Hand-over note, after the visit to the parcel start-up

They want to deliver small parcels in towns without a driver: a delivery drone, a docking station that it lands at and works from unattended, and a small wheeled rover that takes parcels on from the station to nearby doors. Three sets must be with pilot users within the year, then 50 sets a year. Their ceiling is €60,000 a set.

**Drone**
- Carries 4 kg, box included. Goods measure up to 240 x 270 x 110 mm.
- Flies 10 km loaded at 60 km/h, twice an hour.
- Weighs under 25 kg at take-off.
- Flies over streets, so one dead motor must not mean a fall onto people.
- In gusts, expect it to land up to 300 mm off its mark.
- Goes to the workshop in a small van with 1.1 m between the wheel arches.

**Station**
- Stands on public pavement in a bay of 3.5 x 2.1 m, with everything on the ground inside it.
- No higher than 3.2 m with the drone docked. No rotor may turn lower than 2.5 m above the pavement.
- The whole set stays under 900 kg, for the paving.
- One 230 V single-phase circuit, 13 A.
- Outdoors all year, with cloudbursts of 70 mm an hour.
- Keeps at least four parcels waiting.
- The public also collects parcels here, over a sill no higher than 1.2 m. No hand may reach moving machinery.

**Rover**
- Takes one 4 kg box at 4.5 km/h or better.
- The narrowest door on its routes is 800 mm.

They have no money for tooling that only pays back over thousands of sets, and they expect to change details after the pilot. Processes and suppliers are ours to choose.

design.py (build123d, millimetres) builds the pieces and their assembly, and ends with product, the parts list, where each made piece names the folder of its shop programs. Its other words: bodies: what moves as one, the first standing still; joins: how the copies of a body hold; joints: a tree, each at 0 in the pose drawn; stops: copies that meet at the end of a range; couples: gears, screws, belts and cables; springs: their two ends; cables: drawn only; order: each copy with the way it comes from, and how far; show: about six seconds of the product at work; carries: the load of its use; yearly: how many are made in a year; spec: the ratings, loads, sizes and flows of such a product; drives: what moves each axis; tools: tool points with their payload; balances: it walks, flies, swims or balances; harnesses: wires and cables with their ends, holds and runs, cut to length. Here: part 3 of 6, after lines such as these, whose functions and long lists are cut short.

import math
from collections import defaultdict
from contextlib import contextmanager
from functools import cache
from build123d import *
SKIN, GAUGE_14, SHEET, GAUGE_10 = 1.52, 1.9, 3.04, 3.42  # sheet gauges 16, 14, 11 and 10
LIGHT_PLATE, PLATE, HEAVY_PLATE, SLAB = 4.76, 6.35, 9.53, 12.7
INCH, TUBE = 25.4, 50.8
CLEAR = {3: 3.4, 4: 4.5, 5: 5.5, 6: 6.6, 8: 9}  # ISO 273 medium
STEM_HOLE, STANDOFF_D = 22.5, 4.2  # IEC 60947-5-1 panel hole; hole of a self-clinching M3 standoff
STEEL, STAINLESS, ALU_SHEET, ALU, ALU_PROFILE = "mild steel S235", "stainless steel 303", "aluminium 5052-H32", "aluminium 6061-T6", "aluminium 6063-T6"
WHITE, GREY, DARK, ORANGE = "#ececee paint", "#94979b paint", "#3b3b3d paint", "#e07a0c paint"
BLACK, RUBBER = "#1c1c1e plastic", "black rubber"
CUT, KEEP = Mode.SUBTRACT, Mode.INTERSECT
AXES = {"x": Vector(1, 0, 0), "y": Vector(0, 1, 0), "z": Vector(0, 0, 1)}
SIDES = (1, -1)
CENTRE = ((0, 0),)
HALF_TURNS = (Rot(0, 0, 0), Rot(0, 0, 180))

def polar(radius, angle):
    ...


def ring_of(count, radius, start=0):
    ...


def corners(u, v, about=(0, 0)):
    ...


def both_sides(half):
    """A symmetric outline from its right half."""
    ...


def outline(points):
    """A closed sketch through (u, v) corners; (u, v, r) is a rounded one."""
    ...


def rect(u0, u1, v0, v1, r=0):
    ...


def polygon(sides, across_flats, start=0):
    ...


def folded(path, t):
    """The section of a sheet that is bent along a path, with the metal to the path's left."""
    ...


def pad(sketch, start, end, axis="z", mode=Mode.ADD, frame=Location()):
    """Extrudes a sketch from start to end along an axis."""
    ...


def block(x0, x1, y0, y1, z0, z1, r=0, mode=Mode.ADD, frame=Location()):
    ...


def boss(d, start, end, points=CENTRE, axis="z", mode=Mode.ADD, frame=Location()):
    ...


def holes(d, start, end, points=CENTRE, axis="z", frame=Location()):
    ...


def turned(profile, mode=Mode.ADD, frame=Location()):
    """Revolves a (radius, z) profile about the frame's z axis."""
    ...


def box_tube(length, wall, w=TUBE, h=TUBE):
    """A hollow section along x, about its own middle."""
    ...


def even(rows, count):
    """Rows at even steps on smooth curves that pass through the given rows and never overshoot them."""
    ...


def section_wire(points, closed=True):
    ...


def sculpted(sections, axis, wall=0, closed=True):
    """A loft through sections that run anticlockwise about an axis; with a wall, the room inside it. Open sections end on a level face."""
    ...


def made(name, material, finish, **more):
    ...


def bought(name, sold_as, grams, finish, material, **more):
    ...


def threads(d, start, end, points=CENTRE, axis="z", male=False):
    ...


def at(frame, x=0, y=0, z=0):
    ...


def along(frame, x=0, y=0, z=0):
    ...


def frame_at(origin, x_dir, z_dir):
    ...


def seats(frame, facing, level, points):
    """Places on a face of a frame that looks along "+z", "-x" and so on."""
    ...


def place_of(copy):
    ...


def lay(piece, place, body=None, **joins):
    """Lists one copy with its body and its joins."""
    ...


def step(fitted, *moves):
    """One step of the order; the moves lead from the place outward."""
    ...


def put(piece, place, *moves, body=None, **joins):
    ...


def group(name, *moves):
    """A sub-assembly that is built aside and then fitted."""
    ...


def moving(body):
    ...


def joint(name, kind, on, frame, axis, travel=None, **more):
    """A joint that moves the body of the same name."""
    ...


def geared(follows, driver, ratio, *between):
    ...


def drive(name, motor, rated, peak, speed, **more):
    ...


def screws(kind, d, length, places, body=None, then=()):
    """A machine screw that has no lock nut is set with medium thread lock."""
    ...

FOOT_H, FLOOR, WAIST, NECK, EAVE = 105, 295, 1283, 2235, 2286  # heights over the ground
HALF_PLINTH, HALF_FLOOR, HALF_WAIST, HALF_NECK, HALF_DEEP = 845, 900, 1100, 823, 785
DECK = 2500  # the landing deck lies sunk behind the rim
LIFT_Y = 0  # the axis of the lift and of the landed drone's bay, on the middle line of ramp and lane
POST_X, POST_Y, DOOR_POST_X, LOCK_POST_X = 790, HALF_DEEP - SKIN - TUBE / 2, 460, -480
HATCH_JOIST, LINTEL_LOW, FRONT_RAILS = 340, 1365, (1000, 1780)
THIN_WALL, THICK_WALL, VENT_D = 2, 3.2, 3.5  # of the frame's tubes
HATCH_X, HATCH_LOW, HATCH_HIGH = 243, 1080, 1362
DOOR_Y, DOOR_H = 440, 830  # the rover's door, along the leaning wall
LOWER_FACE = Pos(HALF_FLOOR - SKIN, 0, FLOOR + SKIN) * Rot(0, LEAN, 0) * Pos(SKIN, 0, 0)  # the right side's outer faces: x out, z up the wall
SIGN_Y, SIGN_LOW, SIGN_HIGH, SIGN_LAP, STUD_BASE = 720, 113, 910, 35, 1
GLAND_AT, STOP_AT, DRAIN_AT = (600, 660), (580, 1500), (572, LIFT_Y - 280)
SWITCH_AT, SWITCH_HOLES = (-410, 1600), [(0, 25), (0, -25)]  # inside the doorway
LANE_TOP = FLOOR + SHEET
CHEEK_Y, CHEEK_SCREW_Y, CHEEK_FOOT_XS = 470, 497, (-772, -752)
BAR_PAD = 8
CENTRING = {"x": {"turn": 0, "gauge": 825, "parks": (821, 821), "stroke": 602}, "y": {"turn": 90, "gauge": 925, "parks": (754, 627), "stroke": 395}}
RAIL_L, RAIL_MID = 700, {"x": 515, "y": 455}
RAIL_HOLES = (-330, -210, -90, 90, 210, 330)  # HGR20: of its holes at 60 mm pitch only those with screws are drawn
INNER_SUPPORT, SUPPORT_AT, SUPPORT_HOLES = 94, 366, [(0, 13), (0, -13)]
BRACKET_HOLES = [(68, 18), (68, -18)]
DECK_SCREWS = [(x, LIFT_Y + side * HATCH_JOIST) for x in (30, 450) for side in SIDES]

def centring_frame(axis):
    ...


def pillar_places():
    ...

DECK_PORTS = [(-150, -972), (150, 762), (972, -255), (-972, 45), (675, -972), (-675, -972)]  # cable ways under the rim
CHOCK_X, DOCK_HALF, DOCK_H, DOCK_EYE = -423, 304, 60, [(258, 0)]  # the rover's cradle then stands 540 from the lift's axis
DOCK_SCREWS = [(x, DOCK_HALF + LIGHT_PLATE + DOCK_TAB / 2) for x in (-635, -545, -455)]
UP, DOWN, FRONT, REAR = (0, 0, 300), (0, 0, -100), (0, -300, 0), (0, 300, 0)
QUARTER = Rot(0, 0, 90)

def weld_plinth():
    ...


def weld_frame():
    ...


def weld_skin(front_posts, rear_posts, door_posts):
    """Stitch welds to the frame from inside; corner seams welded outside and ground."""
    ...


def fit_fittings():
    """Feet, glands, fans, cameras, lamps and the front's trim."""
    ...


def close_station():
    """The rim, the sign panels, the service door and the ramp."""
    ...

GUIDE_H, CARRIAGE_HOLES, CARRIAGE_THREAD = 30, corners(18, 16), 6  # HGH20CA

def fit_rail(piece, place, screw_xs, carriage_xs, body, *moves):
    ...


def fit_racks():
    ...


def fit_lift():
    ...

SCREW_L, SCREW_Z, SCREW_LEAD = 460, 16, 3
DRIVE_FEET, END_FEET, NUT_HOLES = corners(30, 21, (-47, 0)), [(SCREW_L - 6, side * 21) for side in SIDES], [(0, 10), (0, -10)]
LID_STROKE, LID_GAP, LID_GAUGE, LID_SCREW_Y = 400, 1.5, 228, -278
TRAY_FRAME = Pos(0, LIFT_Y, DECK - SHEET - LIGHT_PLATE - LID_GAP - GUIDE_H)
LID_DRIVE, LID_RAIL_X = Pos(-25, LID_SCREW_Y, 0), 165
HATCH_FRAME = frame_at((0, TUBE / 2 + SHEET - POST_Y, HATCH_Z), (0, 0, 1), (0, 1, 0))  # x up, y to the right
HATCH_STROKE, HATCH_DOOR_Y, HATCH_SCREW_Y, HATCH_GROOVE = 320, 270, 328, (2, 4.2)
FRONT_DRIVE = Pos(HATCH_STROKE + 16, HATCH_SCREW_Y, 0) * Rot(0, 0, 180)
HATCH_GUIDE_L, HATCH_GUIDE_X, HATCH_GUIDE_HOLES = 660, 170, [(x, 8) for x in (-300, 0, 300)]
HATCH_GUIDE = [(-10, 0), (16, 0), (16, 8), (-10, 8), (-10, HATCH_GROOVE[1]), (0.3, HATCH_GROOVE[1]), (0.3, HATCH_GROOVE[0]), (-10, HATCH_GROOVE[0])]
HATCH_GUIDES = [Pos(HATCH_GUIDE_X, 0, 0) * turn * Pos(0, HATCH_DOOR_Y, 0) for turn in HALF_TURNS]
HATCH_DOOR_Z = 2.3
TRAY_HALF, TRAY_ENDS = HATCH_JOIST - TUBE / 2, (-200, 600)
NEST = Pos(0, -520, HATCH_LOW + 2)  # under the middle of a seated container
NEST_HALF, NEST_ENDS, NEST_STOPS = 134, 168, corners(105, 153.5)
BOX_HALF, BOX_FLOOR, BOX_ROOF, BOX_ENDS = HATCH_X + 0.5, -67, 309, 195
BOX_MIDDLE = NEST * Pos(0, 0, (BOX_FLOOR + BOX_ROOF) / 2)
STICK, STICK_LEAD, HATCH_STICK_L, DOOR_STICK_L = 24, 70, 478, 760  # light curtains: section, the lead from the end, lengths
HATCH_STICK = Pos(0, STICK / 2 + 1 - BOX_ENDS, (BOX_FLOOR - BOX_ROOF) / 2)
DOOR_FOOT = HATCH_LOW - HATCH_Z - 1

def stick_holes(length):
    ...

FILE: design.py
@made("Nest rail", STEEL, WHITE)
def make_nest_rail():
    """A ledge beside the fork's way, and a slope down which a container slides to the middle."""
    with BuildPart() as part:
        pad(folded([(BOX_HALF - 1.35, BOX_HALF - NEST_HALF), (NEST_HALF, 0), (74, 0), (74, BOX_FLOOR)], GAUGE_14), -NEST_ENDS, NEST_ENDS, "y")
    return part.part


@made("Nest stop", STEEL, WHITE)
def make_nest_stop():
    with BuildPart() as part:
        pad(outline([(0, 0), (14, 0), (14, 30, 2), (8, 30, 2)]), -PLATE / 2, PLATE / 2, "x")
    return part.part


@made("Hatch shelf", STEEL, WHITE)
def make_hatch_shelf():
    """One of the two brackets under the transfer box."""
    with BuildPart() as part:
        pad(outline([(0, -78), (40, -78, 10), (380, -20, 10), (380, 0), (0, 0)]), -PLATE / 2, PLATE / 2, "x")
    return part.part


def weld_hatch_box(plate):
    out = [(0, 50, 0), (0, 0, 1700)]
    brackets = step([lay("Hatch shelf", Pos(side * 118, HATCH_FRAME.position.Y, NEST.position.Z + BOX_FLOOR - GAUGE_14), weld=plate) for side in SIDES], *out)
    with group("transfer box", *out):
        floor = put("Hatch box", BOX_MIDDLE, weld=brackets)
        rails = [put("Nest rail", NEST * turn, UP, weld=floor) for turn in HALF_TURNS]
        step([lay("Nest stop", NEST * Pos(x, y) * HALF_TURNS[y < 0], weld=rails[x < 0]) for x, y in NEST_STOPS], UP)
        put("Hatch box", BOX_MIDDLE * Rot(0, 180, 0), UP, weld=floor)


@bought("Safety edge", "self-adhesive safety edge 510 x 22, 8.2 kilohm, trips at 25 N", 120, RUBBER, "rubber EPDM")
def make_safety_edge():
    with BuildPart() as part:
        pad(outline([(-22, 1, 4), (0, 1), (0, HATCH_DOOR_Z + SKIN), (14, HATCH_DOOR_Z + SKIN), (14, 11), (-22, 11, 4)]), -255, 255, "y")
    return part.part


@made("Hatch guide", "acetal (POM)", BLACK)
def make_hatch_guide():
    with BuildPart() as part:
        pad(outline(HATCH_GUIDE), -HATCH_GUIDE_L / 2, HATCH_GUIDE_L / 2, "x")
        holes(CLEAR[5], 0, 8, HATCH_GUIDE_HOLES)
    return part.part


@made("Hatch door", STEEL, GREY)
def make_hatch_door():
    with BuildPart() as part:
        block(DOOR_FOOT, 156, -HATCH_DOOR_Y, HATCH_DOOR_Y, HATCH_DOOR_Z, HATCH_DOOR_Z + SKIN, 4)
    return part.part


@made("Hatch door arm", STEEL, GREY)
def make_hatch_door_arm():
    back = HATCH_DOOR_Z + SKIN
    with BuildPart() as part:
        pad(folded([(205, back), (256, back), (256, GUIDE_H), (HATCH_SCREW_Y + 20, GUIDE_H)], SHEET), -20, 20, "x")
        holes(5, GUIDE_H, GUIDE_H + SHEET, NUT_HOLES, frame=Pos(0, HATCH_SCREW_Y))
    return part.part


def fit_hatch_drive(name, frame, place, nut_y, stroke, force, speed, *moves):
    place, screw = frame * place, f"{name} screw"
    unit = step([lay("Hatch motor", place), lay("Hatch lead screw", place, screw), lay("Hatch nut block", frame * Pos(0, nut_y, 0), name), lay("Hatch screw bearing", place)], *moves)
    screws("Button screw", 4, 8, seats(place, "+z", 4, DRIVE_FEET + END_FEET))
    joint(name, "slide", "station", frame, (1, 0, 0), [0, stroke])
    joint(screw, "hinge", "station", frame * Pos(0, nut_y, SCREW_Z), (1, 0, 0))
    geared(screw, name, -360 / SCREW_LEAD, unit[1], unit[2])
    drive(name, unit[:2], force, 2 * force, speed)


def fit_hatches():
    for piece, half in (("Hatch mirror", BOX_MIDDLE), ("Hatch light curtain", BOX_MIDDLE * Rot(0, 180, 0))):
        put(piece, half * HATCH_STICK, (0, 0, HATCH_HIGH - 80 - at(half * HATCH_STICK).Z), FRONT)
        screws("Button screw", 4, 8, seats(half * HATCH_STICK, "-z", -GAUGE_14, stick_holes(HATCH_STICK_L)))
    fit_stem("Range sensor", NEST * Pos(0, 0, BOX_ROOF) * Rot(0, 180, 0), GAUGE_14)
    with group("outgoing parcel", (0, 0, 40), (0, -600, 0)):
        fit_container(NEST, rests=["Nest rail-1", "Nest rail-2"])
    out = [(0, 80, 0), (0, 0, 1600)]
    fit_hatch_drive("front hatch", HATCH_FRAME, FRONT_DRIVE, HATCH_SCREW_Y, HATCH_STROKE, 75, 100, *out)
    with moving("front hatch"):
        with group("hatch door", (0, 0, 350), *out):
            door = put("Hatch door", HATCH_FRAME)
            put("Hatch door arm", HATCH_FRAME, REAR, weld=door)
            put("Safety edge", HATCH_FRAME * Pos(DOOR_FOOT, 0, 0), REAR, glue=door)
            MOUNTS[door] = step([lay("Tie mount", HATCH_FRAME * Pos(x, -120, HATCH_DOOR_Z + SKIN), glue=door) for x in (120, -70)], REAR)
        screws("Button screw", 4, 8, seats(HATCH_FRAME * Pos(0, HATCH_SCREW_Y), "+z", GUIDE_H + SHEET, NUT_HOLES))
    for guide in HATCH_GUIDES:
        put("Hatch guide", HATCH_FRAME * guide, (0, 0, 330), *out)
        screws("Button screw", 4, 12, seats(HATCH_FRAME * guide, "+z", 8, HATCH_GUIDE_HOLES))
    put("Hatch kerb", TRAY_FRAME, UP, glue="Hatch tray-1")
    step([lay("Tray dam", TRAY_FRAME * Pos(x, 0, 0) * turn, glue="Hatch tray-1") for x, turn in zip(TRAY_ENDS, HALF_TURNS)], UP)
    for side in SIDES:
        fit_rail("Deck rail", TRAY_FRAME * Pos(LID_RAIL_X, side * LID_GAUGE, 0), RAIL_HOLES, [-LID_RAIL_X], "roof hatch", UP)
    fit_hatch_drive("roof hatch", TRAY_FRAME, LID_DRIVE, LID_SCREW_Y, LID_STROKE, 100, 150, UP)
    with moving("roof hatch"):
        lid = TRAY_FRAME * Pos(0, 0, GUIDE_H)
        put("Roof hatch lid", lid, UP)
        screws("Countersunk screw", 5, 10, seats(lid, "+z", LIGHT_PLATE, [(x, y + side * LID_GAUGE) for x, y in CARRIAGE_HOLES for side in SIDES]))
        screws("Countersunk screw", 4, 10, seats(lid * Pos(0, LID_SCREW_Y), "+z", LIGHT_PLATE, NUT_HOLES))


# ---- Centring. At each end of a pair of bars a double-ended stepper turns a right-hand and a left-hand ball screw; the two run in step
CENTRING_MOTOR = "closed-loop stepper NEMA 23, 48 V 2 N m, double shaft, with driver and absolute encoder, IP65"
BALL_SCREWS = "stainless ball screw set 16 x 10, right and left hand, with nut blocks and end bearings"
SHOE_T, SHOE_PIN, SHOE_PIN_AT, SHOE_FLOAT = 7.94, 8, 36, 3
BALL_LEAD, BALL_Z, BALL_NUT_H = 10, GUIDE_H + SHOE_T + 14, 27
NEMA_23 = corners(23.57, 23.57, (0, BALL_Z))
MOTOR_HALF, COUPLING_X, COUPLING_D, COUPLING_L, COUPLING_BORE = 40, 67, 25, 30, 10
COUPLING_SCREWS, COUPLING_SEAT = [(side * 10.5, 8) for side in SIDES], -3.5
BAR_Z = {"x": GUIDE_H - INCH / 2, "y": GUIDE_H + SHOE_T + INCH / 2}
BAR_W, BAR_WALL, SHOE_HOLE = 38.1, THICK_WALL, 6  # 400 N amid a bar make 55 MPa
BAR_SHORT = 25  # a bar ends this far inside its rails


@bought("Centring motor", CENTRING_MOTOR, 1300, BLACK, ALU, threads=threads(4, MOTOR_HALF, MOTOR_HALF - 8, NEMA_23, "x"))
def make_centring_motor():
    with BuildPart() as part:
        pad(rect(-28.5, 28.5, BALL_Z - 28.5, BALL_Z + 28.5, 3), -MOTOR_HALF, MOTOR_HALF, "x")
        block(-MOTOR_HALF, 20, -41, 28, 3, BALL_Z - 20)  # driver
        boss(38.1, MOTOR_HALF, MOTOR_HALF + 1.6, [(0, BALL_Z)], "x")
        holes(COUPLING_BORE + 0.1, -50, 50, [(0, BALL_Z)], "x")
        holes(4, MOTOR_HALF - 8, MOTOR_HALF, NEMA_23, "x")
        sockets("Centring motor")
    return part.part


@bought("Centring motor shaft", CENTRING_MOTOR, 80, "steel", "steel C45")
def make_centring_motor_shaft():
    with BuildPart() as part:
        boss(COUPLING_BORE, 1 - COUPLING_X, COUPLING_X - 1, axis="x")
    return part.part


@made("Centring motor bracket", "stainless steel 304", "stainless steel")
def make_centring_motor_bracket():
    with BuildPart() as part:
        pad(folded([(MOTOR_HALF, BALL_Z + 31), (MOTOR_HALF, 0), (80, 0)], SHEET), -31, 31, "y")
        holes(38.4, 0, 50, [(0, BALL_Z)], "x")  # NEMA 23 pilot
        holes(CLEAR[4], 0, 50, NEMA_23, "x")
        holes(CLEAR[5], 0, SHEET, BRACKET_HOLES)
    return part.part


@bought("Coupling", "flexible jaw coupling 25 x 30, 5 N m, clamping hubs with 10 mm bores", 30, "aluminium", ALU, threads=threads(3, 0.5, 8, COUPLING_SCREWS, "y"))
def make_coupling():
    with BuildPart() as part:
        boss(COUPLING_D, -COUPLING_L / 2, COUPLING_L / 2, axis="x")  # jaws and spider are drawn as one with the hubs
        chamfer(part.edges().filter_by(GeomType.CIRCLE), 0.5)
        holes(COUPLING_BORE, -COUPLING_L / 2, COUPLING_L / 2, axis="x")
        block(-COUPLING_L / 2, COUPLING_L / 2, -0.5, 0.5, 0, COUPLING_D, mode=CUT)
        holes(3, 0, COUPLING_D, COUPLING_SCREWS, "y")
        holes(CLEAR[3], -COUPLING_D, 0, COUPLING_SCREWS, "y")
        holes(6, -COUPLING_D, COUPLING_SEAT, COUPLING_SCREWS, "y")
    return part.part


def ball_screw(axis):
    end = RAIL_MID[axis] + SUPPORT_AT
    with BuildPart() as part:
        boss(COUPLING_BORE, COUPLING_X + 1, end + 10, axis="x")
        boss(16, INNER_SUPPORT + 10.1, end - 10.1, axis="x")
    return part.part


@bought("Right-hand ball screw x", BALL_SCREWS, 1150, "steel", "stainless steel 420")
@bought("Left-hand ball screw x", BALL_SCREWS, 1150, "steel", "stainless steel 420")
def make_ball_screw_x():
    return ball_screw("x")


@bought("Right-hand ball screw y", BALL_SCREWS, 1070, "steel", "stainless steel 420")
@bought("Left-hand ball screw y", BALL_SCREWS, 1070, "steel", "stainless steel 420")
def make_ball_screw_y():
    return ball_screw("y")


@bought("Right-hand ball nut block", BALL_SCREWS, 260, "steel", "stainless steel 420")
@bought("Left-hand ball nut block", BALL_SCREWS, 260, "steel", "stainless steel 420")
def make_ball_nut_block():
    with BuildPart() as part:
        block(-25, 25, -22, 22, -14, BALL_NUT_H - 14, 2)
        holes(16.1, -25, 25, axis="x")
        holes(CLEAR[5], -14, 14, CARRIAGE_HOLES)
    return part.part


@bought("Ball screw bearing", BALL_SCREWS, 230, "black anodised aluminium", ALU)
def make_ball_screw_bearing():
    with BuildPart() as part:
        pad(outline(both_sides([(20, -BALL_Z), (20, 16, 4)])), -10, 10, "x")
        holes(10.1, -10, 10, axis="x")
        holes(CLEAR[5], -BALL_Z, 16, SUPPORT_HOLES)
        holes(9.5, 9 - BALL_Z, 16, SUPPORT_HOLES)
    return part.part


def centring_bar(axis):
    gauge = CENTRING[axis]["gauge"]
    with BuildPart() as part:
        box_tube(2 * (gauge - BAR_SHORT), BAR_WALL, BAR_W, INCH)
        holes(6, 0, INCH, [(side * (gauge - SHOE_PIN_AT), 0) for side in SIDES])
    return part.part


@made("Centring bar x", STEEL, GREY)
def make_centring_bar_x():
    return centring_bar("x")


@made("Centring bar y", STEEL, GREY)
def make_centring_bar_y():
    return centring_bar("y")


def bar_shoe(pin_hole):
    with BuildPart() as part:
        block(-27, 27, -24, 50, 0, SHOE_T, 3)
        holes(SHOE_HOLE, 0, SHOE_T, CARRIAGE_HOLES)
        pad(Pos(0, SHOE_PIN_AT) * pin_hole, 0, SHOE_T, mode=CUT)
    return part.part


@made("Bar shoe", ALU, "aluminium")
def make_bar_shoe():
    return bar_shoe(Circle(SHOE_PIN / 2 + 0.05))


@made("Floating shoe", ALU, "aluminium")
def make_floating_shoe():
    """Its slot takes up what the welded frame and the sun do to the rails' gauge."""
    return bar_shoe(SlotCenterToCenter(2 * SHOE_FLOAT, SHOE_PIN + 0.2, rotation=90))


@bought("Shoulder screw", "shoulder screw ISO 7379, 8 x 8, M6", 10, "stainless steel", "stainless steel 304", threads=threads(6, -SHOE_T, -SHOE_T - 11, male=True))
def make_shoulder_screw():
    with BuildPart() as part:
        boss(13, 0, 5.5)
        boss(SHOE_PIN - 0.02, -SHOE_T, 0)  # its end play of 0.06 is left out
        boss(6, -SHOE_T - 11, -SHOE_T)
        pad(polygon(6, 4), 2.2, 5.5, mode=CUT)
    return part.part


@bought("Bar pad", "self-adhesive EPDM strip 20 x 8, 620 long", 115, RUBBER, "rubber EPDM")
def make_bar_pad():
    with BuildPart() as part:
        pad(rect(-310, 310, -10, 10), -BAR_PAD, 0, "x")
    return part.part


def fit_deck():
    put("Drain pipe", Pos(*DRAIN_AT, TRAY_FRAME.position.Z), (0, 0, 2500), glue="Hatch tray-1")
    put("Deck edge seal", Pos(0, 0, DECK), UP, glue=["Side eave-1", "Ramp side eave-1", "Front eave-1"])
    with group("deck", UP):
        decks = [put("Right deck", Pos(0, 0, DECK)), put("Left deck", Pos(0, 0, DECK), UP)]
        step([lay(piece, Pos(0, 0, DECK), glue=decks) for piece in ("Front seam tape", "Rear seam tape")], UP)
        for turn in HALF_TURNS:
            put("Hatch coaming", Pos(0, LIFT_Y, DECK) * turn, UP, glue=decks)  # bedded and butted in polyurethane sealant
        step([lay("Deck grommet", Pos(x, y, DECK), snap=decks[x < 0]) for x, y in DECK_PORTS], UP)
        step([lay("Rim pillar", place) for place in pillar_places()], UP)
        screws("Button screw", 5, 10, [seats(place, "-z", -SHEET, CENTRE)[0] for place in pillar_places()])
    screws("Countersunk screw", 3, 8, seats(Location(), "+z", DECK, [(side * x, y) for x, y in DECK_SCREWS for side in SIDES]))


def fit_centring(axis):
    size, deck = CENTRING[axis], centring_frame(axis)
    bars = list(zip((f"centring {axis}", f"centring {axis} opposite"), size["parks"]))
    for turn, (body, park) in zip(HALF_TURNS, bars):
        half, bar = deck * turn, deck * turn * Pos(park, 0, 0)
        for side in SIDES:
            rail = half * Pos(RAIL_MID[axis], side * size["gauge"], 0)
            put("Deck rail", rail, UP)
            screws("Cap screw", 5, 16, seats(rail, "+z", 9, [(x, 0) for x in RAIL_HOLES]))
            put("Carriage", bar * Pos(0, side * size["gauge"], 0), along(half, x=RAIL_MID[axis] + RAIL_L / 2 + 40 - park), UP, body=body)
        with moving(body), group(f"{body} bar", UP):
            hung = axis == "x"  # the x bars hang under their shoes, the y bars lie on them
            tube = put(f"Centring bar {axis}", bar * Pos(0, 0, BAR_Z[axis]) * QUARTER * Rot(0 if hung else 180, 0, 0))
            for end, piece in zip(HALF_TURNS, ("Bar shoe", "Floating shoe")):
                shoe = bar * end * Pos(0, -size["gauge"], GUIDE_H)
                put(piece, shoe, UP if hung else DOWN)
                put("Shoulder screw", seats(shoe, "+z" if hung else "-z", SHOE_T * hung, [(0, SHOE_PIN_AT)])[0], UP if hung else DOWN)
            put("Bar pad", bar * Pos(-BAR_W / 2, 0, BAR_Z[axis]), along(bar, x=-50), glue=tube)
        joint(body, "slide", "station", bar, (-1, 0, 0), [0, size["stroke"]])
    for k, edge in enumerate(HALF_TURNS):
        fit_centring_drive(axis, f"centring {axis} screws {k + 1}", deck * edge * Pos(0, -size["gauge"], 0), bars[::SIDES[k]], leads=not k)


def fit_centring_drive(axis, spindle, line, bars, leads):
    shaft, units = line * Pos(0, 0, BALL_Z), []
    with group(spindle, UP):
        motor = step([lay("Centring motor", line), lay("Centring motor shaft", shaft, spindle)])
        put("Centring motor bracket", line, along(line, x=60))
        screws("Button screw", 4, 8, seats(line, "+x", MOTOR_HALF + SHEET, NEMA_23))
        for turn, hand, (body, park) in zip(HALF_TURNS, ("Right-hand", "Left-hand"), bars):
            half = shaft * turn
            coupling = put("Coupling", half * Pos(COUPLING_X, 0, 0), along(half, x=30), body=spindle, clamp=motor[1])
            units.append(step([lay(f"{hand} ball screw {axis}", half, spindle, clamp=coupling), lay(f"{hand} ball nut block", half * Pos(park, 0, 0), body),
                               *(lay("Ball screw bearing", half * Pos(x, 0, 0)) for x in (INNER_SUPPORT, RAIL_MID[axis] + SUPPORT_AT))], along(half, x=30)))
            screws("Cap screw", 3, 10, seats(place_of(coupling), "-y", COUPLING_SEAT, COUPLING_SCREWS), spindle)
    screws("Button screw", 5, 10, seats(line, "+z", SHEET, BRACKET_HOLES))
    for (_, nut, *bearings), (body, _) in zip(units, bars):
        screws("Cap screw", 5, 16, [place for bearing in bearings for place in seats(place_of(bearing), "+z", 9 - BALL_Z, SUPPORT_HOLES)])
        screws("Cap screw", 5, 40, seats(place_of(nut), "+z", BALL_NUT_H - 14, CARRIAGE_HOLES), body)
    joint(spindle, "hinge", "station", shaft, (1, 0, 0))
    geared(spindle, bars[0][0], 360 / BALL_LEAD, *units[0][:2])
    if leads:
        geared(bars[1][0], spindle, BALL_LEAD / 360, units[1][1], units[1][0])
    drive(bars[0][0], motor, 400, 800, 100)


# ---- Roller shutter. Its frame lies on the drum's axis: x inward, z up the leaning wall
SLATS, SLAT_PITCH, SLAT_HALF, SLAT_WALL, SLAT_CROWN = 16, 60, 464, 1.3, 4.5  # 4 mm of end clearance in each guide, filled by its soft pile
BEAD_R, SOCKET_R, SOCKET_MOUTH = 2.2, 2.45, (-122, -16)
COIL_R, COIL_GAIN, CURTAIN_IN, SHUTTER_RISE = 62, 10, 48, 13  # first radius, gain a turn, depth behind the wall, slats wound up
DOOR_WALL, CURTAIN_SEAL = HALF_TURNS[1] * LOWER_FACE * HALF_TURNS[1], 18

DRUM_FRAME = DOOR_WALL * Pos(CURTAIN_IN + COIL_R, 0, SLATS * SLAT_PITCH - 2 + CURTAIN_SEAL)
DOOR_STICKS = [DOOR_WALL * frame_at((85, side * CHEEK_Y, 440), (0, 0, -1), (0, -side, 0)) for side in SIDES]
DRUM_AF, DRUM_WALL, DRUM_HALF = 60, 1.5, 452  # 60 mm octagon round a 45 mm motor
DRUM_SCREWS, ADAPTER_AF = [(-15, 0), (15, 0)], DRUM_AF - 2 * DRUM_WALL + 0.08
GUIDE_L, GUIDE_WALL, GUIDE_PILE = 850, 2, 3.5  # the guides run on above the doorway, and keep the last slat when the shutter is up
TUBE_MOTOR = "tubular shutter motor 45 mm, 24 V 20 N m 8 rpm, with planetary gear, brake, encoder and limit switches"


def arc_points(radius, start, end, count, z=0):
    return [(x, z + y) for x, y in (polar(radius, start + (end - start) * k / count) for k in range(count + 1))]


def slat_section():
    """A bead at the top, a crowned web, and a socket below that takes the next slat's bead."""
    half, outer, (left, right) = SLAT_WALL / 2, SOCKET_R + SLAT_WALL, SOCKET_MOUTH
    top, low = -6, outer + 1 - SLAT_PITCH
    web = [(-4 * SLAT_CROWN * k / 10 * (1 - k / 10), top + (low - top) * k / 10) for k in range(11)]
    neck, root = (math.degrees(math.asin(half / r)) for r in (BEAD_R, outer))
    return [*arc_points(BEAD_R, neck - 90, 270 - neck, 16), *((x - half, z) for x, z in web),
            *arc_points(outer, 90 + root, 360 + left, 7, -SLAT_PITCH), *arc_points(SOCKET_R, 360 + left, right, 14, -SLAT_PITCH),
            *arc_points(outer, right, 90 - root, 5, -SLAT_PITCH), *((x + half, z) for x, z in reversed(web))]


@made("Slat", ALU_PROFILE, "#dededf paint")
def make_slat():
    with BuildPart() as part:
        pad(outline(slat_section()), -SLAT_HALF, SLAT_HALF, "y")
    return part.part


@bought("Bottom seal", "hollow EPDM shutter bottom profile 14 x 22, with a bead for the last slat", 150, RUBBER, "rubber EPDM")
def make_bottom_seal():
    with BuildPart() as part:
        boss(2 * SOCKET_R, -SLAT_HALF, SLAT_HALF, axis="y")
        pad(outline(both_sides([(7, -22, 5), (7, -6, 3), (1, -5), (1, 0)])), -DOOR_Y, DOOR_Y, "y")
        pad(rect(-5, 5, -20, -8, 3), -DOOR_Y, DOOR_Y, "y", CUT)
    return part.part


@made("Shutter drum", ALU_PROFILE, "aluminium")
def make_shutter_drum():
    with BuildPart() as part:
        pad(polygon(8, DRUM_AF), -DRUM_HALF, DRUM_HALF, "y")
        pad(polygon(8, DRUM_AF - 2 * DRUM_WALL), -DRUM_HALF, DRUM_HALF, "y", CUT)
    return part.part


@made("Curtain hanger", "PA12", BLACK)
def make_curtain_hanger():
    socket = Pos(-COIL_R, 0, 0)
    with BuildPart() as part:
        boss(2 * (COIL_R - 9), -10, 10, axis="y")
        pad(outline([(-4, -3), (-4, 5, 3), (14, 16), (14, -3)]), -10, 10, "y", frame=socket)
        holes(2 * SOCKET_R, -10, 10, axis="y", frame=socket)
        pad(outline([(0, 0), *arc_points(9, SOCKET_MOUTH[0], SOCKET_MOUTH[1] - 22, 3)]), -10, 10, "y", CUT, socket)
        pad(polygon(8, DRUM_AF + 0.3), -10, 10, "y", CUT)
    return part.part


@made("Drum plug", "PA12", BLACK)
def make_drum_plug():
    with BuildPart() as part:
        pad(polygon(8, DRUM_AF - 2 * DRUM_WALL - 0.3), 0, 30, "y")
        boss(66, -7.5, 0, axis="y")
        holes(12.3, -8, 30, axis="y")
        holes(11, -4, 30, ring_of(8, 18), "y")
    return part.part


STUB_D, STUB_L, STUB_FLANGE, STUB_FLANGE_T = 12, 42, 42, 10


@made("Drum stub axle", ALU, "aluminium")
def make_drum_stub_axle():
    with BuildPart() as part:
        turned([(0, 0), (STUB_FLANGE / 2, 0), (STUB_FLANGE / 2, STUB_FLANGE_T), (STUB_D / 2, STUB_FLANGE_T), (STUB_D / 2, STUB_L - 1), (STUB_D / 2 - 1, STUB_L), (0, STUB_L)])
        holes(5, 0, STUB_FLANGE_T, DRUM_SCREWS)
    return part.part


@bought("Shutter motor", TUBE_MOTOR, 1700, "steel", STEEL, threads=threads(5, CHEEK_Y, CHEEK_Y - 10, DRUM_SCREWS, "y"))
def make_shutter_motor():
    with BuildPart() as part:
        boss(56, CHEEK_Y - 14, CHEEK_Y, axis="y")
        boss(45, 60, CHEEK_Y - 14, axis="y")
        holes(12.1, 60, 75, axis="y")
        holes(5, CHEEK_Y - 10, CHEEK_Y, DRUM_SCREWS, "y")
        sockets("Shutter motor")
    return part.part


@bought("Shutter drive wheel", TUBE_MOTOR, 90, BLACK, "PA6")
def make_shutter_drive_wheel():
    with BuildPart() as part:
        pad(polygon(8, ADAPTER_AF), 20, 59, "y")
        boss(12, 59, 74.9, axis="y")
    return part.part


@bought("Shutter crown", TUBE_MOTOR, 25, BLACK, "PA6")
def make_shutter_crown():
    with BuildPart() as part:
        pad(polygon(8, ADAPTER_AF), DRUM_HALF - 20, DRUM_HALF, "y")
        boss(66, DRUM_HALF, DRUM_HALF + 3.8, axis="y")
        holes(45.2, 0, CHEEK_Y, axis="y")
    return part.part


@made("Shutter guide", ALU_PROFILE, "aluminium")
def make_shutter_guide():
    with BuildPart() as part:
        block(-INCH / 2, INCH / 2, 0, INCH, 0, GUIDE_L)
        block(GUIDE_WALL - INCH / 2, INCH / 2 - GUIDE_WALL, GUIDE_WALL, INCH, 0, GUIDE_L, mode=CUT)
        pad(outline([(0, GUIDE_L), (INCH, GUIDE_L - INCH), (INCH, GUIDE_L)]), -INCH, INCH, "x", CUT)  # the mitre leads the slats' ends in
    return part.part


@bought("Guide pile strip", "self-adhesive soft polypropylene pile weatherstrip 20 x 3.5", 15, RUBBER, "felt")
def make_guide_pile_strip():
    with BuildPart() as part:
        block(-10, 10, GUIDE_WALL, GUIDE_WALL + GUIDE_PILE, 0, GUIDE_L - 10)  # seals the slats' ends and stops their rattle
    return part.part


@made("Rear shutter cheek", ALU_SHEET, "aluminium")
def make_rear_shutter_cheek():
    edge = CHEEK_Y + 42
    with BuildPart() as part:
        pad(folded([(edge, LINTEL_LOW), (CHEEK_Y, LINTEL_LOW), (CHEEK_Y, LANE_TOP), (edge, LANE_TOP)], SHEET), -818, -740, "x")
        block(-900, -700, 0, edge, LANE_TOP + 12, LINTEL_LOW - 12, mode=CUT)
        pad(outline([(-866, LANE_TOP + 10), (-1064, WAIST), (-1044, LINTEL_LOW - 10), (-740, LINTEL_LOW - 10), (-740, LINTEL_LOW - 40),
                     (-935, 1090, 80), (-800, 390, 40), (-740, LANE_TOP + 40), (-740, LANE_TOP + 10)]), CHEEK_Y, CHEEK_Y + SHEET, "y")
        holes(CLEAR[5], 0, edge, DRUM_SCREWS, "y", DRUM_FRAME)
        holes(14, 0, edge, [(0, 17)], "y", DRUM_FRAME)  # cable way
        holes(CLEAR[5], -SHEET, 0, stick_holes(DOOR_STICK_L), frame=DOOR_STICKS[0])  # wide, to aim the light curtain
        holes(15, -SHEET, 0, [(STICK_LEAD - DOOR_STICK_L / 2, 0)], frame=DOOR_STICKS[0])
        holes(6.5, LANE_TOP, LANE_TOP + SHEET, [(x, CHEEK_SCREW_Y) for x in CHEEK_FOOT_XS])
        holes(6.5, LINTEL_LOW - SHEET, LINTEL_LOW, [(-POST_X, CHEEK_SCREW_Y)])
    return part.part


@made("Front shutter cheek", ALU_SHEET, "aluminium")
def make_front_shutter_cheek():
    with BuildPart() as part:
        mirror(make_rear_shutter_cheek(), Plane.XZ)
    return part.part


def fit_shutter():
    sideways = (0, -1000, 0)
    with group("shutter", (480, 0, 0), (0, 200, 0), (170, 0, 0), (0, 0, 120), (0, 1300, 0)):
        with moving("shutter"):
            drum = put("Shutter drum", DRUM_FRAME)
            for y in (380, 0, -380):
                put("Curtain hanger", DRUM_FRAME * Pos(0, y, 0), sideways, glue=drum)
            put("Drum plug", DRUM_FRAME * Pos(0, -DRUM_HALF, 0), FRONT, glue=drum)
            motor = step([lay("Shutter motor", DRUM_FRAME, "station"), lay("Shutter drive wheel", DRUM_FRAME, press=drum), lay("Shutter crown", DRUM_FRAME, press=drum)], (0, 500, 0))
        joint("shutter", "hinge", "station", DRUM_FRAME, (0, 1, 0), [0, curtain_pose(SHUTTER_RISE)["shutter"]])
        for k in range(SLATS):
            bead = DRUM_FRAME * Pos(-COIL_R, 0, -k * SLAT_PITCH)
            put("Slat", bead, sideways, body=f"slat {k + 1}")
            joint(f"slat {k + 1}", "hinge", f"slat {k}" if k else "shutter", bead, (0, 1, 0), [-58 if k else -31, 15], limp=True)
        put("Bottom seal", bead * Pos(0, 0, -SLAT_PITCH), sideways, body=f"slat {SLATS}", glue=f"Slat-{SLATS}")
        put("Drum stub axle", seats(DRUM_FRAME, "+y", -CHEEK_Y, CENTRE)[0], FRONT)
        for side, piece, facing, turn in zip(SIDES, ("Rear shutter cheek", "Front shutter cheek"), ("+y", "-y"), HALF_TURNS[::-1]):
            with group(piece.lower(), (0, side * 100, 0)):
                cheek = put(piece, Location())
                guide = put("Shutter guide", DOOR_WALL * Pos(CURTAIN_IN, side * CHEEK_Y, 4) * turn, (0, -side * 100, 0), weld=cheek)
                put("Guide pile strip", place_of(guide), (0, -side * 100, 0), glue=guide)
            screws("Button screw", 5, 10, seats(DRUM_FRAME, facing, side * (CHEEK_Y + SHEET), DRUM_SCREWS))
        for piece, place in zip(("Door light curtain", "Door mirror"), DOOR_STICKS):
            put(piece, place, (200, 0, 0))
            screws("Button screw", 4, 8, seats(place, "-z", -SHEET, stick_holes(DOOR_STICK_L)))
    screws("Button screw", 5, 8, seats(Location(), "+z", LANE_TOP + SHEET, [(x, side * CHEEK_SCREW_Y) for x in CHEEK_FOOT_XS for side in SIDES]), then=[(450, 0, 300), (0, 1500, 0)])
    screws("Button screw", 5, 8, seats(Location(), "-z", LINTEL_LOW - SHEET, [(-POST_X, side * CHEEK_SCREW_Y) for side in SIDES]), then=[(450, 0, 0), (0, 1500, 0)])
    drive("shutter", motor[:2], 20, 28, 48, brake=True)  # the hanging curtain asks 2.6 N m, and closes by its own 41 N


def fit_dock():
    for side in SIDES:
        tabs = [Pos(x, LIFT_Y + side * y, LANE_TOP) for x, y in DOCK_SCREWS]
        out = [(0, 0, 150), (330, 0, 0), (0, 500 - 285 * side, 0), (300, 0, 0), (0, 500, 0)]
        with group(f"{'rear' if side > 0 else 'front'} dock guide", *out):
            guide = put("Dock guide", Pos(0, LIFT_Y, LANE_TOP + DOCK_H / 2) * Rot(90 - 90 * side, 0, 0))
            step([lay("Dock tab", tab, weld=guide) for tab in tabs], DOWN)
        screws("Button screw", 5, 10, [tab * Pos(0, 0, LIGHT_PLATE) for tab in tabs], then=out)
    fit_stem("Range sensor", seats(place_of("Dock guide-1"), "-x", CHOCK_X, DOCK_EYE)[0], LIGHT_PLATE)


def curtain_pose(wound):
    """The angles of the drum and of every slat with so many slats on the coil; two slats bridge from the coil to the guides."""
    def radius(angle):
        return COIL_R + COIL_GAIN * angle / 360

    spiral = [0]
    for _ in range(SLATS):
        spiral.append(spiral[-1] + 2 * math.degrees(math.asin(SLAT_PITCH / 2 / radius(spiral[-1] + 25))))
    whole, last = int(wound), int(wound + 0.5)
    drum = spiral[whole] + (spiral[whole + 1] - spiral[whole]) * (wound - whole)
    beads = [polar(radius(angle), 180 - drum + angle) for angle in spiral[:last + 1]]
    tilts = [math.degrees(math.atan2(a[0] - b[0], a[1] - b[1])) for a, b in zip(beads, beads[1:])]
    tilts += [math.degrees(math.asin((beads[-1][0] + COIL_R) / 2 / SLAT_PITCH))] * 2 + [0] * SLATS
    turns = [(b - a + 180) % 360 - 180 for a, b in zip([drum, *tilts], tilts)]
    return {"shutter": round(drum, 2), **{f"slat {k + 1}": round(turns[k], 2) for k in range(SLATS)}}


# ---- Electrics, on a panel beside the service door: x to the right, y up, z toward the front
PANEL_FRAME = frame_at((625, POST_Y - TUBE / 2 - SHEET, 0), (1, 0, 0), (0, -1, 0))
PANEL_HALF, PANEL_LOW, PANEL_HIGH = 165, 700, 1980
DIN_ROWS = {950: [("48 V supply", 100), ("24 V supply", 20), ("Mains distributor", -55), ("Circuit breaker", -120)],
            1300: [("Drive distributor", 100), ("Contactor", -8), ("Contactor", -56), ("Safety relay", -115)]}
DIN_HOLES = [(-130, 0), (130, 0)]
STATION_BOARD_AT, STATION_BOARD_SIZE, STATION_BOARD_HOLES = Pos(0, 1590, -SHEET), (170, 110), [(x, side * 50) for x in (-80, 0, 80) for side in SIDES]
STATION_COMPUTER_AT, EARTH_STUDS = Pos(-40, 1850, 0), [(-20, 725), (90, 735)]  # the incoming earth has the first stud to itself
SWITCH_FRAME = seats(Location(), "+y", HALF_DEEP - 26, [SWITCH_AT])[0]  # switch and actuator face each other 3 mm apart


@made("Electrics panel", STEEL, WHITE)
def make_electrics_panel():
    with BuildPart() as part:
        block(-PANEL_HALF, PANEL_HALF, PANEL_LOW, PANEL_HIGH, -SHEET, 0, 4)
        holes(4, -SHEET, 0, [(x, y) for x, _ in DIN_HOLES for y in DIN_ROWS] + flat_points(STATION_COMPUTER_AT, COMPUTER_HOLES))
        holes(STANDOFF_D, 0, SHEET, STATION_BOARD_HOLES, frame=STATION_BOARD_AT)
    return part.part


@made("Station control board", "FR4", "green")
def make_station_control_board():
    with BuildPart() as part:
        Box(*STATION_BOARD_SIZE, BOARD_T, align=(Align.CENTER, Align.CENTER, Align.MIN))
        holes(3.2, 0, BOARD_T, STATION_BOARD_HOLES)
    return part.part


@bought("DIN rail", "top-hat rail EN 60715 TH35 x 7.5, 300 long", 105, "zinc steel", STEEL)
def make_din_rail():
    with BuildPart() as part:
        pad(outline(both_sides([(13.5, 0), (13.5, 6.5), (17.5, 6.5), (17.5, 7.5), (12.5, 7.5), (12.5, 1)])), -150, 150, "x")
        holes(5.2, 0, 1, DIN_HOLES)
    return part.part


def rail_unit(piece, width, height, depth, vented=False):
    """A bought unit whose clip fits EN 60715 TH35."""
    with BuildPart() as part:
        block(-width / 2, width / 2, -height / 2, height / 2, 4, depth)
        pad(outline(both_sides([(14.5, 0), (14.5, 6.5), (17.5, 6.5), (17.5, 7.5)])), -width, width, "x", CUT)
        for y in range(-40, 41, 10) if vented else ():
            block(8 - width / 2, width / 2 - 8, y - 2, y + 2, depth - 2, depth, mode=CUT)
        sockets(piece)
    return part.part


@bought("Circuit breaker", "two-pole residual-current circuit breaker and main switch 230 V 13 A 30 mA, rail clip", 210, "grey plastic", "PA6 V0")
def make_circuit_breaker():
    return rail_unit("Circuit breaker", 36, 85, 70)


@bought("Mains distributor", "mains distribution block with a 6 A fuse for each outlet, rail clip", 260, "grey plastic", "PA6 V0")
def make_mains_distributor():
    return rail_unit("Mains distributor", 80, 90, 60)


@bought("24 V supply", "power supply 230 V to 24 V 10 A 240 W, rail clip", 1000, "aluminium", ALU)
def make_supply_24():
    return rail_unit("24 V supply", 63, 125, 114, True)


@bought("48 V supply", "power supply 230 V to 48 V 10 A 480 W, 15 A peak, rail clip", 1500, "aluminium", ALU)
def make_supply_48():
    return rail_unit("48 V supply", 85, 125, 129, True)


@bought("Safety relay", "configurable safety relay 24 V 4 W: eight two-channel inputs, two outputs with contactor feedback, CAN, rail clip", 330, "#d8b020 plastic", "PA6 V0")
def make_safety_relay():
    return rail_unit("Safety relay", 67.5, 100, 115)


@bought("Contactor", "two-pole DC contactor 25 A with mirror contact, coil 24 V 3 W with suppressor, rail clip", 380, "grey plastic", "PA6 V0")
def make_contactor():
    return rail_unit("Contactor", 45, 80, 90)


@bought("Drive distributor", "48 V distributor with fuses, brake chopper and CAN hub, rail clip", 320, "#3c7a48 plastic", "PA6 V0")
def make_drive_distributor():
    return rail_unit("Drive distributor", 90, 90, 60)


@bought("Door switch", "coded RFID safety switch 24 V, two channels", 35, "#d8b020 plastic", "PBT-GF30")
def make_door_switch():
    return flanged_case("Door switch", 12, 18, 16, SWITCH_HOLES)


@bought("Door switch actuator", "coded RFID tag for the safety switch", 12, "#d8b020 plastic", "PBT-GF30")
def make_door_switch_actuator():
    return flanged_case("Door switch actuator", 12, 18, 10, SWITCH_HOLES)


@made("Switch bracket", STEEL, WHITE)
def make_switch_bracket():
    with BuildPart() as part:
        pad(outline([(LOCK_POST_X + TUBE / 2 - SWITCH_AT[0], -33), (13, -33, 6), (13, 33, 6), (LOCK_POST_X + TUBE / 2 - SWITCH_AT[0], 33)]), -SHEET, 0)
        holes(4, -SHEET, 0, SWITCH_HOLES)
    return part.part


def fit_electrics():
    out = [(0, -200, 0), (-400, 0, 0), (0, 900, 0)]
    for y, units in DIN_ROWS.items():
        row = PANEL_FRAME * Pos(0, y, 0)
        rail = put("DIN rail", row, *out)
        screws("Button screw", 4, 6, seats(row, "+z", 1, DIN_HOLES), then=out)
        for piece, x in units:
            put(piece, row * Pos(x, 0, 0), (-330 - x, 0, 0), (0, 900, 0), clamp=rail)  # its sprung clip really snaps on from the front
    step([lay("Lock nut M6", place) for place in seats(PANEL_FRAME, "+z", STUD_BASE, EARTH_STUDS)], *out)
    fit_board("Station control board", "Electrics panel-1", PANEL_FRAME * STATION_BOARD_AT, STATION_BOARD_HOLES, *out)
    fit_case("Computer", PANEL_FRAME * STATION_COMPUTER_AT, COMPUTER_HOLES, *out)
    fit_stem("Stop button", seats(HALF_TURNS[1], "-y", -HALF_DEEP, [STOP_AT])[0], SKIN, (0, -150, 0), (330, 0, 0), (0, 600, 0))
    fit_case("Door switch", SWITCH_FRAME, SWITCH_HOLES, REAR)


def fit_station():
    weld_plinth()
    weld_skin(*weld_frame())
    fit_fittings()
    fit_shutter()
    fit_dock()
    fit_racks()
    fit_lift()
    fit_hatches()
    fit_electrics()
    wire_station()
    fit_deck()
    for axis in CENTRING:
        fit_centring(axis)
    close_station()


# ======================================================================================================================
# Drone. Its frame stands under the middle of the bay, level with the soles; the nose points to -y.
# ======================================================================================================================
HOVER, HOVER_Y, DRONE_YAW = 603, -70, -2.5
DRONE, APPROACH = Pos(0, HOVER_Y, DECK + HOVER) * Rot(0, 0, DRONE_YAW), Vector(0, HOVER_Y - LIFT_Y, HOVER)
ROTOR_R, PROPELLER_R = 650, 279.5
BELLY, PARTING, CROWN, SHELL, ROOT_BLEND, BELLY_EDGE, BOND_LINE = 38, 240, 300, 1.4, 24, 5, 0.16
ARM_ANGLES = range(0, 360, 60)
FOLD_R, FOLD, COLLAR = 430, 120, 14  # the arms fold sideways
BAY_X, BAY_Y, SOLE_X, SOLE_Y = 161, 180, 174, 202
ARCH = [(-180, BELLY - 16), (178, BELLY - 16), (152, 101, 14), (-142, 101, 14)]
LENS_X, LENS_Z, LENS_Y = 64, 122, -344
COVER_HOLE, MAST_HOLE, SENSOR_HOLE = 4, 12.5, 20
COVER_SCREWS = [(side * 114, y) for side in SIDES for y in (-66, 66)]
ROOT_SCREW, ACCESS_X = (-20, 26.15), 100  # the back shell comes off for service: four screws under the cover, one into each knuckle
BREATHER = Pos(0, -290, 281.5) * Rot(15, 0, 0)

# z, half width, nose, shoulder, tail, corner
BELLY_ROWS = [(BELLY, 198, -296, -188, 225, 30), (102, 209, -338, -180, 234, 55), (170, 232, -362, -165, 256, 90), (215, 246, -369, -153, 270, 106), (PARTING, 250, -371, -150, 274, 110)]
BACK_ROWS = [BELLY_ROWS[-1], (252, 245, -362, -147, 269, 110), (268, 222, -332, -133, 246, 102), (286, 180, -272, -108, 203, 85), (CROWN, 134, -198, -80, 156, 64)]
COVER_ROWS = [BACK_ROWS[-1], (309, 98, -144, -58, 114, 48), (315, 58, -85, -34, 68, 29), (318, 18, -26, -11, 21, 9)]
# radius, half width, depth under the parting, height over it
FOLD_SECTION = (27, -32, 26)
ROOT_END = [(FOLD_R - COLLAR - 10, 27.6, -34.5, 26.2), (FOLD_R - COLLAR, *FOLD_SECTION)]
SIDE_ROOT = [(185, 125, -128, 38), (235, 88, -108, 38), (270, 58, -80, 36), (310, 41, -54, 32), (360, 31, -40, 28), *ROOT_END]
REAR_ROOT = [(215, 112, -180, 36), (280, 88, -148, 37), (318, 60, -106, 34), (355, 40, -66, 30), (385, 31, -44, 27), *ROOT_END]
FRONT_ROOT = [(250, 108, -150, 30), (315, 78, -122, 31), (345, 54, -90, 30), (370, 38, -60, 28), (390, 30, -42, 27), *ROOT_END]
ROOTS = dict(zip(ARM_ANGLES, (SIDE_ROOT, REAR_ROOT, REAR_ROOT, SIDE_ROOT, FRONT_ROOT, FRONT_ROOT)))


def hull_section(z, half, nose, shoulder, tail, corner):
    """A level section: a bowed front, straight flanks and a flat tail, drawn as a smooth curve inside their polygon."""
    bow = shoulder - nose
    right = [(0.42 * half, nose + 0.1 * bow), (half - 0.45 * corner, shoulder - 0.25 * bow - 0.4 * corner), (half, shoulder), (half, shoulder / 2), (half, tail / 5),
             (half, tail - corner), (half - 0.1 * corner, tail - 0.1 * corner), (half - corner, tail), ((half - corner) / 2, tail)]
    cage = [Vector(x, y, z) for x, y in [(0, nose - bow / 20), *right, (0, tail), *((-x, y) for x, y in reversed(right))]]
    points = []
    for k in range(len(cage)):
        a, b, c, d = (cage[(k + n) % len(cage)] for n in (-1, 0, 1, 2))
        points += [(a + b * 4 + c) / 6, (a + b * 23 + c * 23 + d) / 48]
    return points


def limb_section(x, half, low, high, mid=0, angles=range(0, 360, 15), fullness=2.3):
    """A full oval across an arm."""
    points = []
    for angle in angles:
        u, v = polar(1, angle)
        reach = (abs(u) ** fullness + abs(v) ** fullness) ** (-1 / fullness)
        points.append(Vector(x, half * u * reach, mid + (high - mid if v > 0 else mid - low) * v * reach))
    return points


@cache
def hull_half(upper, wall=0):
    """The hull and its six arm roots above or below the parting; with a wall, the room inside."""
    angles = range(0, 181, 15) if upper else range(180, 361, 15)
    levels = even(BACK_ROWS if upper else BELLY_ROWS, 12)
    if not upper:
        levels[0] = [a + (b - a) * wall / (levels[1][0] - BELLY) for a, b in zip(*levels[:2])]
    hull = sculpted([hull_section(*row) for row in levels], "z", wall)
    roots = [arm_frame(angle) * sculpted([limb_section(*row, angles=angles) for row in even(rows, 18)], "x", wall, closed=False) for angle, rows in ROOTS.items()]
    with BuildPart() as part:
        add(hull)
        if not upper:
            fillet(part.faces().sort_by(Axis.Z)[0].edges(), BELLY_EDGE - wall)
        elif wall:
            split(bisect_by=Plane.XY.offset(CROWN - wall), keep=Keep.BOTTOM)
        hull = part.part
        add(roots)
        fillet([edge for edge in new_edges(hull, *roots, combined=part.part) if edge.bounding_box().size.Z > 5], ROOT_BLEND + wall)
    return part.part


def hull_shell(upper):
    """One half as a skin: open at the parting and at the roots' ends."""
    faces, mouths = [], []
    for solid in (hull_half(upper), hull_half(upper, SHELL)):
        mouths.append([face for face in solid.faces() if face.is_planar and abs(face.center().Z - PARTING) < 30])
        faces += [face for face in solid.faces() if face not in mouths[-1]]
    return Solid(Shell(faces + [rim for mouth in mouths[0] for rim in (Sketch() + mouth - mouths[1]).faces()]))


def arm_frame(angle, radius=0):
    return Rot(0, 0, angle) * Pos(radius, 0, PARTING)


def bay_opening():
    return rect(-BAY_X, BAY_X, -BAY_Y, BAY_Y, 8)


def access_opening():
    return rect(-ACCESS_X, ACCESS_X, -120, 125, 40)


@made("Belly shell", "ASA", WHITE)
def make_belly_shell():
    skin = hull_shell(False)
    with BuildPart() as part:
        add(skin)
        pad(bay_opening(), 0, BELLY + 5, mode=CUT)
        pad(outline(ARCH), -260, 260, "x", CUT)
        holes(CLEAR[4], 0, BELLY + 5, corners(SOLE_X, SOLE_Y))
        holes(SENSOR_HOLE, 0, BELLY + 5, [(side * DOWN_SENSOR[0], DOWN_SENSOR[1]) for side in SIDES])
        holes(STEM_HOLE, -400, -280, [(side * LENS_X, LENS_Z) for side in SIDES], "y")
    return part.part


@made("Back shell", "ASA", WHITE)
def make_back_shell():
    skin = hull_shell(True)
    with BuildPart() as part:
        add(skin)
        split(bisect_by=Plane.XY.offset(PARTING + BOND_LINE))
        pad(access_opening(), CROWN - 5, CROWN + 5, mode=CUT)
        holes(COVER_HOLE, CROWN - 5, CROWN + 5, COVER_SCREWS)
        holes(COVER_HOLE, PARTING + 10, CROWN, ring_of(6, FOLD_R + ROOT_SCREW[0]))
        holes(MAST_HOLE, -6, 4, frame=BREATHER)
        holes(MAST_HOLE, PARTING + 10, CROWN, [polar(GNSS_R, angle) for angle in GNSS_ANGLES])
    return part.part


@made("Top cover", "PA12", WHITE)
def make_top_cover():
    """Four catches with 45 degree backs hold it, and let go at about 65 N: to a hand, or to the parachute's ejector."""
    dome, edge, under = sculpted([hull_section(*row) for row in even(COVER_ROWS, 7)], "z"), ACCESS_X - 0.1, CROWN - SHELL
    catch = outline([(edge, CROWN + 20), (edge, under), (edge + 0.7, under - 0.7), (edge - 0.2, under - 3.5), (edge - 1.2, under - 3.5), (edge - 1.2, CROWN + 20)])
    with BuildPart() as catches:
        for turn in HALF_TURNS:
            for y in (-40, 40):
                pad(catch, y - 10, y + 10, "y", frame=turn)
    with BuildPart() as room:
        add(Pos(0, 0, -0.8) * dome)
        add(catches.part, mode=CUT)
    with BuildPart() as part:
        add(catches.part)
        split(bisect_by=Plane.XY.offset(CROWN + 0.5), keep=Keep.BOTTOM)
        add(Pos(0, 0, 1) * dome)
        extrude(dome.faces().sort_by(Axis.Z)[0], amount=1, dir=(0, 0, 1))
        add(room.part, mode=CUT)
    return part.part


@bought("Breather", "membrane vent plug for a 12.5 mm hole", 1, "#c8c8ca plastic", "PA6")
def make_breather():
    with BuildPart() as part:
        turned([(0, -5), (6.15, -5), (6.15, 0.6), (8.5, 0.6), (7.5, 2), (0, 2)])
    return part.part


SEAM_SEAL, SEAL_H, SEAL_T, SEAL_LAP = "self-adhesive EPDM foam P-strip 8 x 3", 8, 2, 2.5
SEAL_BEAD, SEAL_SQUEEZE = 3, 1.05


@cache
def seam_seal(angle):
    """Stuck inside the belly's edge from one knuckle to the next; the back shell laps over its bead."""
    def band(edge, out, thickness):
        outer, inner = ([Vector(point.X, point.Y) + normal * offset for point, normal in edge] for offset in (out, out - thickness))
        return Face(Wire([Edge.make_spline(outer), Edge.make_line(outer[-1], inner[-1]), Edge.make_spline(inner[::-1]), Edge.make_line(inner[0], outer[0])]))

    rim = hull_half(False, SHELL).faces().filter_by(Plane.XY).sort_by(Axis.Z)[-1].outer_wire()
    lap = section(hull_half(True, SHELL), Plane.XY.offset(PARTING + SEAL_LAP)).face().outer_wire()
    start, foot = rim.param_at_point(min(rim.vertices(), key=lambda v: (Vector(v) - at(arm_frame(angle, FOLD_R))).length)), []
    for k in range(400):
        place = (start + k / 400) % 1
        point, normal = rim.position_at(place), rim.tangent_at(place).cross(AXES["z"])
        if (math.degrees(math.atan2(point.Y, point.X)) - angle) % 360 < 60 and math.hypot(point.X, point.Y) < FOLD_R - KNUCKLE_L - 1:
            foot.append((point, normal * math.copysign(1, normal.dot(point))))
    bead = [(lap.closest_points(point)[0], normal) for point, normal in foot]
    with BuildPart() as part:
        pad(band(foot, 0, SEAL_T), SEAL_LAP - SEAL_H, 0.5)
        pad(band(bead, SEAL_SQUEEZE, SEAL_BEAD), 0.5, SEAL_LAP)
    return part.part


@bought("Left rear flank seal", SEAM_SEAL, 1.5, RUBBER, "foam")
def make_left_rear_flank_seal():
    return seam_seal(0)


@bought("Right rear flank seal", SEAM_SEAL, 1.5, RUBBER, "foam")
def make_right_rear_flank_seal():
    left = make_left_rear_flank_seal()
    with BuildPart() as part:
        mirror(left, Plane.YZ)
    return part.part


@bought("Tail seal", SEAM_SEAL, 1.5, RUBBER, "foam")
def make_tail_seal():
    return seam_seal(60)


@bought("Nose seal", SEAM_SEAL, 1.5, RUBBER, "foam")
def make_nose_seal():
    return seam_seal(240)


@bought("Left front flank seal", SEAM_SEAL, 1.5, RUBBER, "foam")
def make_left_front_flank_seal():
    return seam_seal(300)


@bought("Right front flank seal", SEAM_SEAL, 1.5, RUBBER, "foam")
def make_right_front_flank_seal():
    left = make_left_front_flank_seal()
    with BuildPart() as part:
        mirror(left, Plane.YZ)
    return part.part


BAY_WALL_T = 1.5


@made("Bay wall", "ABS", "#55565a plastic")
def make_bay_wall():
    with BuildPart() as part:
        pad(outline(both_sides([(190, BELLY + SHELL, 4), (198, 106, 4)])), 0, BAY_WALL_T, "y")
    return part.part


FOOT_HALF, FOOT_WEB, RIM_LOW, DOWN_SENSOR = 18, 7, 20, (40, -235)
LEG_TURNS = (60, 120, 300, 240)


@made("Drone foot", "PA12", BLACK)
def make_drone_foot():
    """Its coned sole rides over the coaming round the roof hatch."""
    with BuildPart() as part:
        block(-FOOT_HALF, FOOT_HALF, -FOOT_HALF, FOOT_HALF, 0, BELLY, 9)
        turned([(0, 0), (7, 0, 4), (25, 12), (25, BELLY), (0, BELLY)], KEEP)
        holes(4, 0, BELLY)
        holes(7.5, 0, BELLY - FOOT_WEB)
        holes(10, 14, BELLY, corners(9, 9))
    return part.part


@made("Drone leg", "PA12", BLACK)
def make_drone_leg():
    """Leads a landing from the foot to the nearest spar, past the skin; it buckles at 1.1 kN."""
    out, high = -at(Rot(0, 0, -60), SOLE_X, SOLE_Y).Y, PARTING - BELLY - SHELL
    lean, length = Rot(-math.degrees(math.atan2(out, high)), 0, 0), math.hypot(out, high)
    with BuildPart() as part:
        boss(18, 3, length - 10, frame=lean)
        boss(24, 0, 6)
        block(-10, 10, -14, 14, length - 17, length - 5, 3, frame=lean)
        holes(14.8, 16, length, frame=lean)
        holes(SPAR_D + 0.3, -12, 12, [(out, high)], "x")
        holes(5, -12, 12, [(0, 21)], "x", lean)  # lets the powder out
        holes(2.8, 0, 13)
    return part.part


@made("Belly rim", "PA12", "#2a2a2c plastic")
def make_belly_rim():
    """The dark chin between the front feet; it carries the landing camera and the rangefinder."""
    sensors = [(side * DOWN_SENSOR[0], DOWN_SENSOR[1]) for side in SIDES]
    half = SOLE_X - FOOT_HALF - 0.5
    with BuildPart() as part:
        pad(Face(section_wire(hull_section(0, *BELLY_ROWS[0][1:]))), RIM_LOW, BELLY)
        block(-half, half, -400, -BAY_Y - 2, 0, BELLY, mode=KEEP)
        pad(outline(both_sides([(half - 8, -BAY_Y - 10), (half - 8, -228), (80, -268)])), RIM_LOW + 2, BELLY, mode=CUT)
        holes(14.3, RIM_LOW, BELLY, sensors)
    return part.part


def down_sensor(piece):
    with BuildPart() as part:
        boss(14, -2, 0)
        block(-15, 15, -12, 12, 0, 13, 2)
        sockets(piece)
    return part.part


@bought("Landing camera", "global-shutter camera module, USB 5 V 1 W", 12, BLACK, "PC")
def make_landing_camera():
    return down_sensor("Landing camera")


@bought("Rangefinder", "time-of-flight rangefinder 12 m, 5 V 0.5 W", 10, BLACK, "PC")
def make_rangefinder():
    return down_sensor("Rangefinder")


@made("Lens bezel", "PA12", WHITE)
def make_lens_bezel():
    with BuildPart() as part:
        turned([(8.15, -22), (11.1, -22), (11.1, 0, 2), (8.15, 0)])
    return part.part


@bought("Stereo camera", "bullet camera module 16 mm, global shutter, USB 5 V 1 W", 14, BLACK, ALU)
def make_stereo_camera():
    with BuildPart() as part:
        turned([(0, -28), (8, -28), (8, 0), (5, 1), (0, 1)])
    return part.part


# ---- Centre frame: two plates clamp six carbon spars
SPAR_D, SPAR_IN, SPAR_OUT = 25, 122, FOLD_R - 9
CLAMP_RS, CLAMP_H, CLAMP_SCREW = (130, 205), 32, 17
FRAME_TOP = PARTING - CLAMP_H / 2
FRAME_LOW, TRAY_LOW = FRAME_TOP - GAUGE_14, PARTING + CLAMP_H / 2
TRAY_TOP = TRAY_LOW + SKIN
FRAME_AF = 2 * CLAMP_RS[1] + 20
POWER_BOARD_AF, POWER_BOARD_TONGUE, POWER_BOARD_HOLES, BOARD_T, STANDOFF_H = 124, (20, 80), corners(24, 24), 1.6, 8
CONTACT_Y, CONTACT_HOLES, CONTACT_DROP, CONTACT_FLOAT = 130, [(24, 0), (-24, 0)], 21, 1.5
CONTACTS = [turn * Pos(0, CONTACT_Y, FRAME_TOP) for turn in HALF_TURNS]
BATTERY_X, BATTERY_Y, BATTERY_H, BATTERY_Z = 118, 150, 34, 179
BOX_X, BOX_Y, BOX_H, BOX_LIP, BOX_WALL, BOX_DRAFT = 145, 161, 147, 12, 2, 3
HOOK_DROP, HOOK_HALF, LATCH_HALF, LATCH_SCREWS = 42, 13, 13, [(-18, 29.5), (22, 29.5)]
BOX_Z = FRAME_LOW - LATCH_HALF - HOOK_DROP + BOX_WALL - BOX_H
LATCH_OPEN, PARCEL_DROP, PARCEL_EASE = 24, 1800, 3.6
TOE_PIN_Y, TOE_PIN_H, TOE_HOLE = -1, 2.5, 6.5  # a pin in each hook's toe stands in the load's ledge: no hook can open until the fork has lifted the load off it
CARGO_LATCHES = [Rot(0, 0, angle) * Pos(0, BOX_X + BOX_LIP - 5, FRAME_LOW - LATCH_HALF) for angle in (90, 270)]
BATTERY_LATCHES = [turn * Pos(0, BATTERY_Y + 6, FRAME_TOP + LATCH_HALF) for turn in HALF_TURNS]
GUIDES = [turn * Pos(side * 78, 0, FRAME_LOW) for turn in HALF_TURNS for side in SIDES]  # the station's fork passes between them
GUIDE_SCREWS, CLINCH_D = [(0, BATTERY_Y + 7), (0, BATTERY_Y + 26)], 6
SIDE_GUIDES, SIDE_GUIDE_SCREWS = [QUARTER * turn * Pos(side * 120, 0, FRAME_LOW) for turn in HALF_TURNS for side in SIDES], [(0, BATTERY_X + 7), (0, BATTERY_X + 38)]
BRIDLE_ANGLES, BRIDLE_EYE, PARACHUTE_AT, PARACHUTE_SCREWS = (60, 120, 240, 300), 25, Pos(0, 78, TRAY_TOP), corners(28, 18)
GNSS_R, GNSS_ANGLES, DRONE_H = 265, (60, 120), 358


def flat_points(frame, points):
    return [tuple(at(frame, *p))[:2] for p in points]


def screws_of(frames, points):
    return [p for frame in frames for p in flat_points(frame, points)]
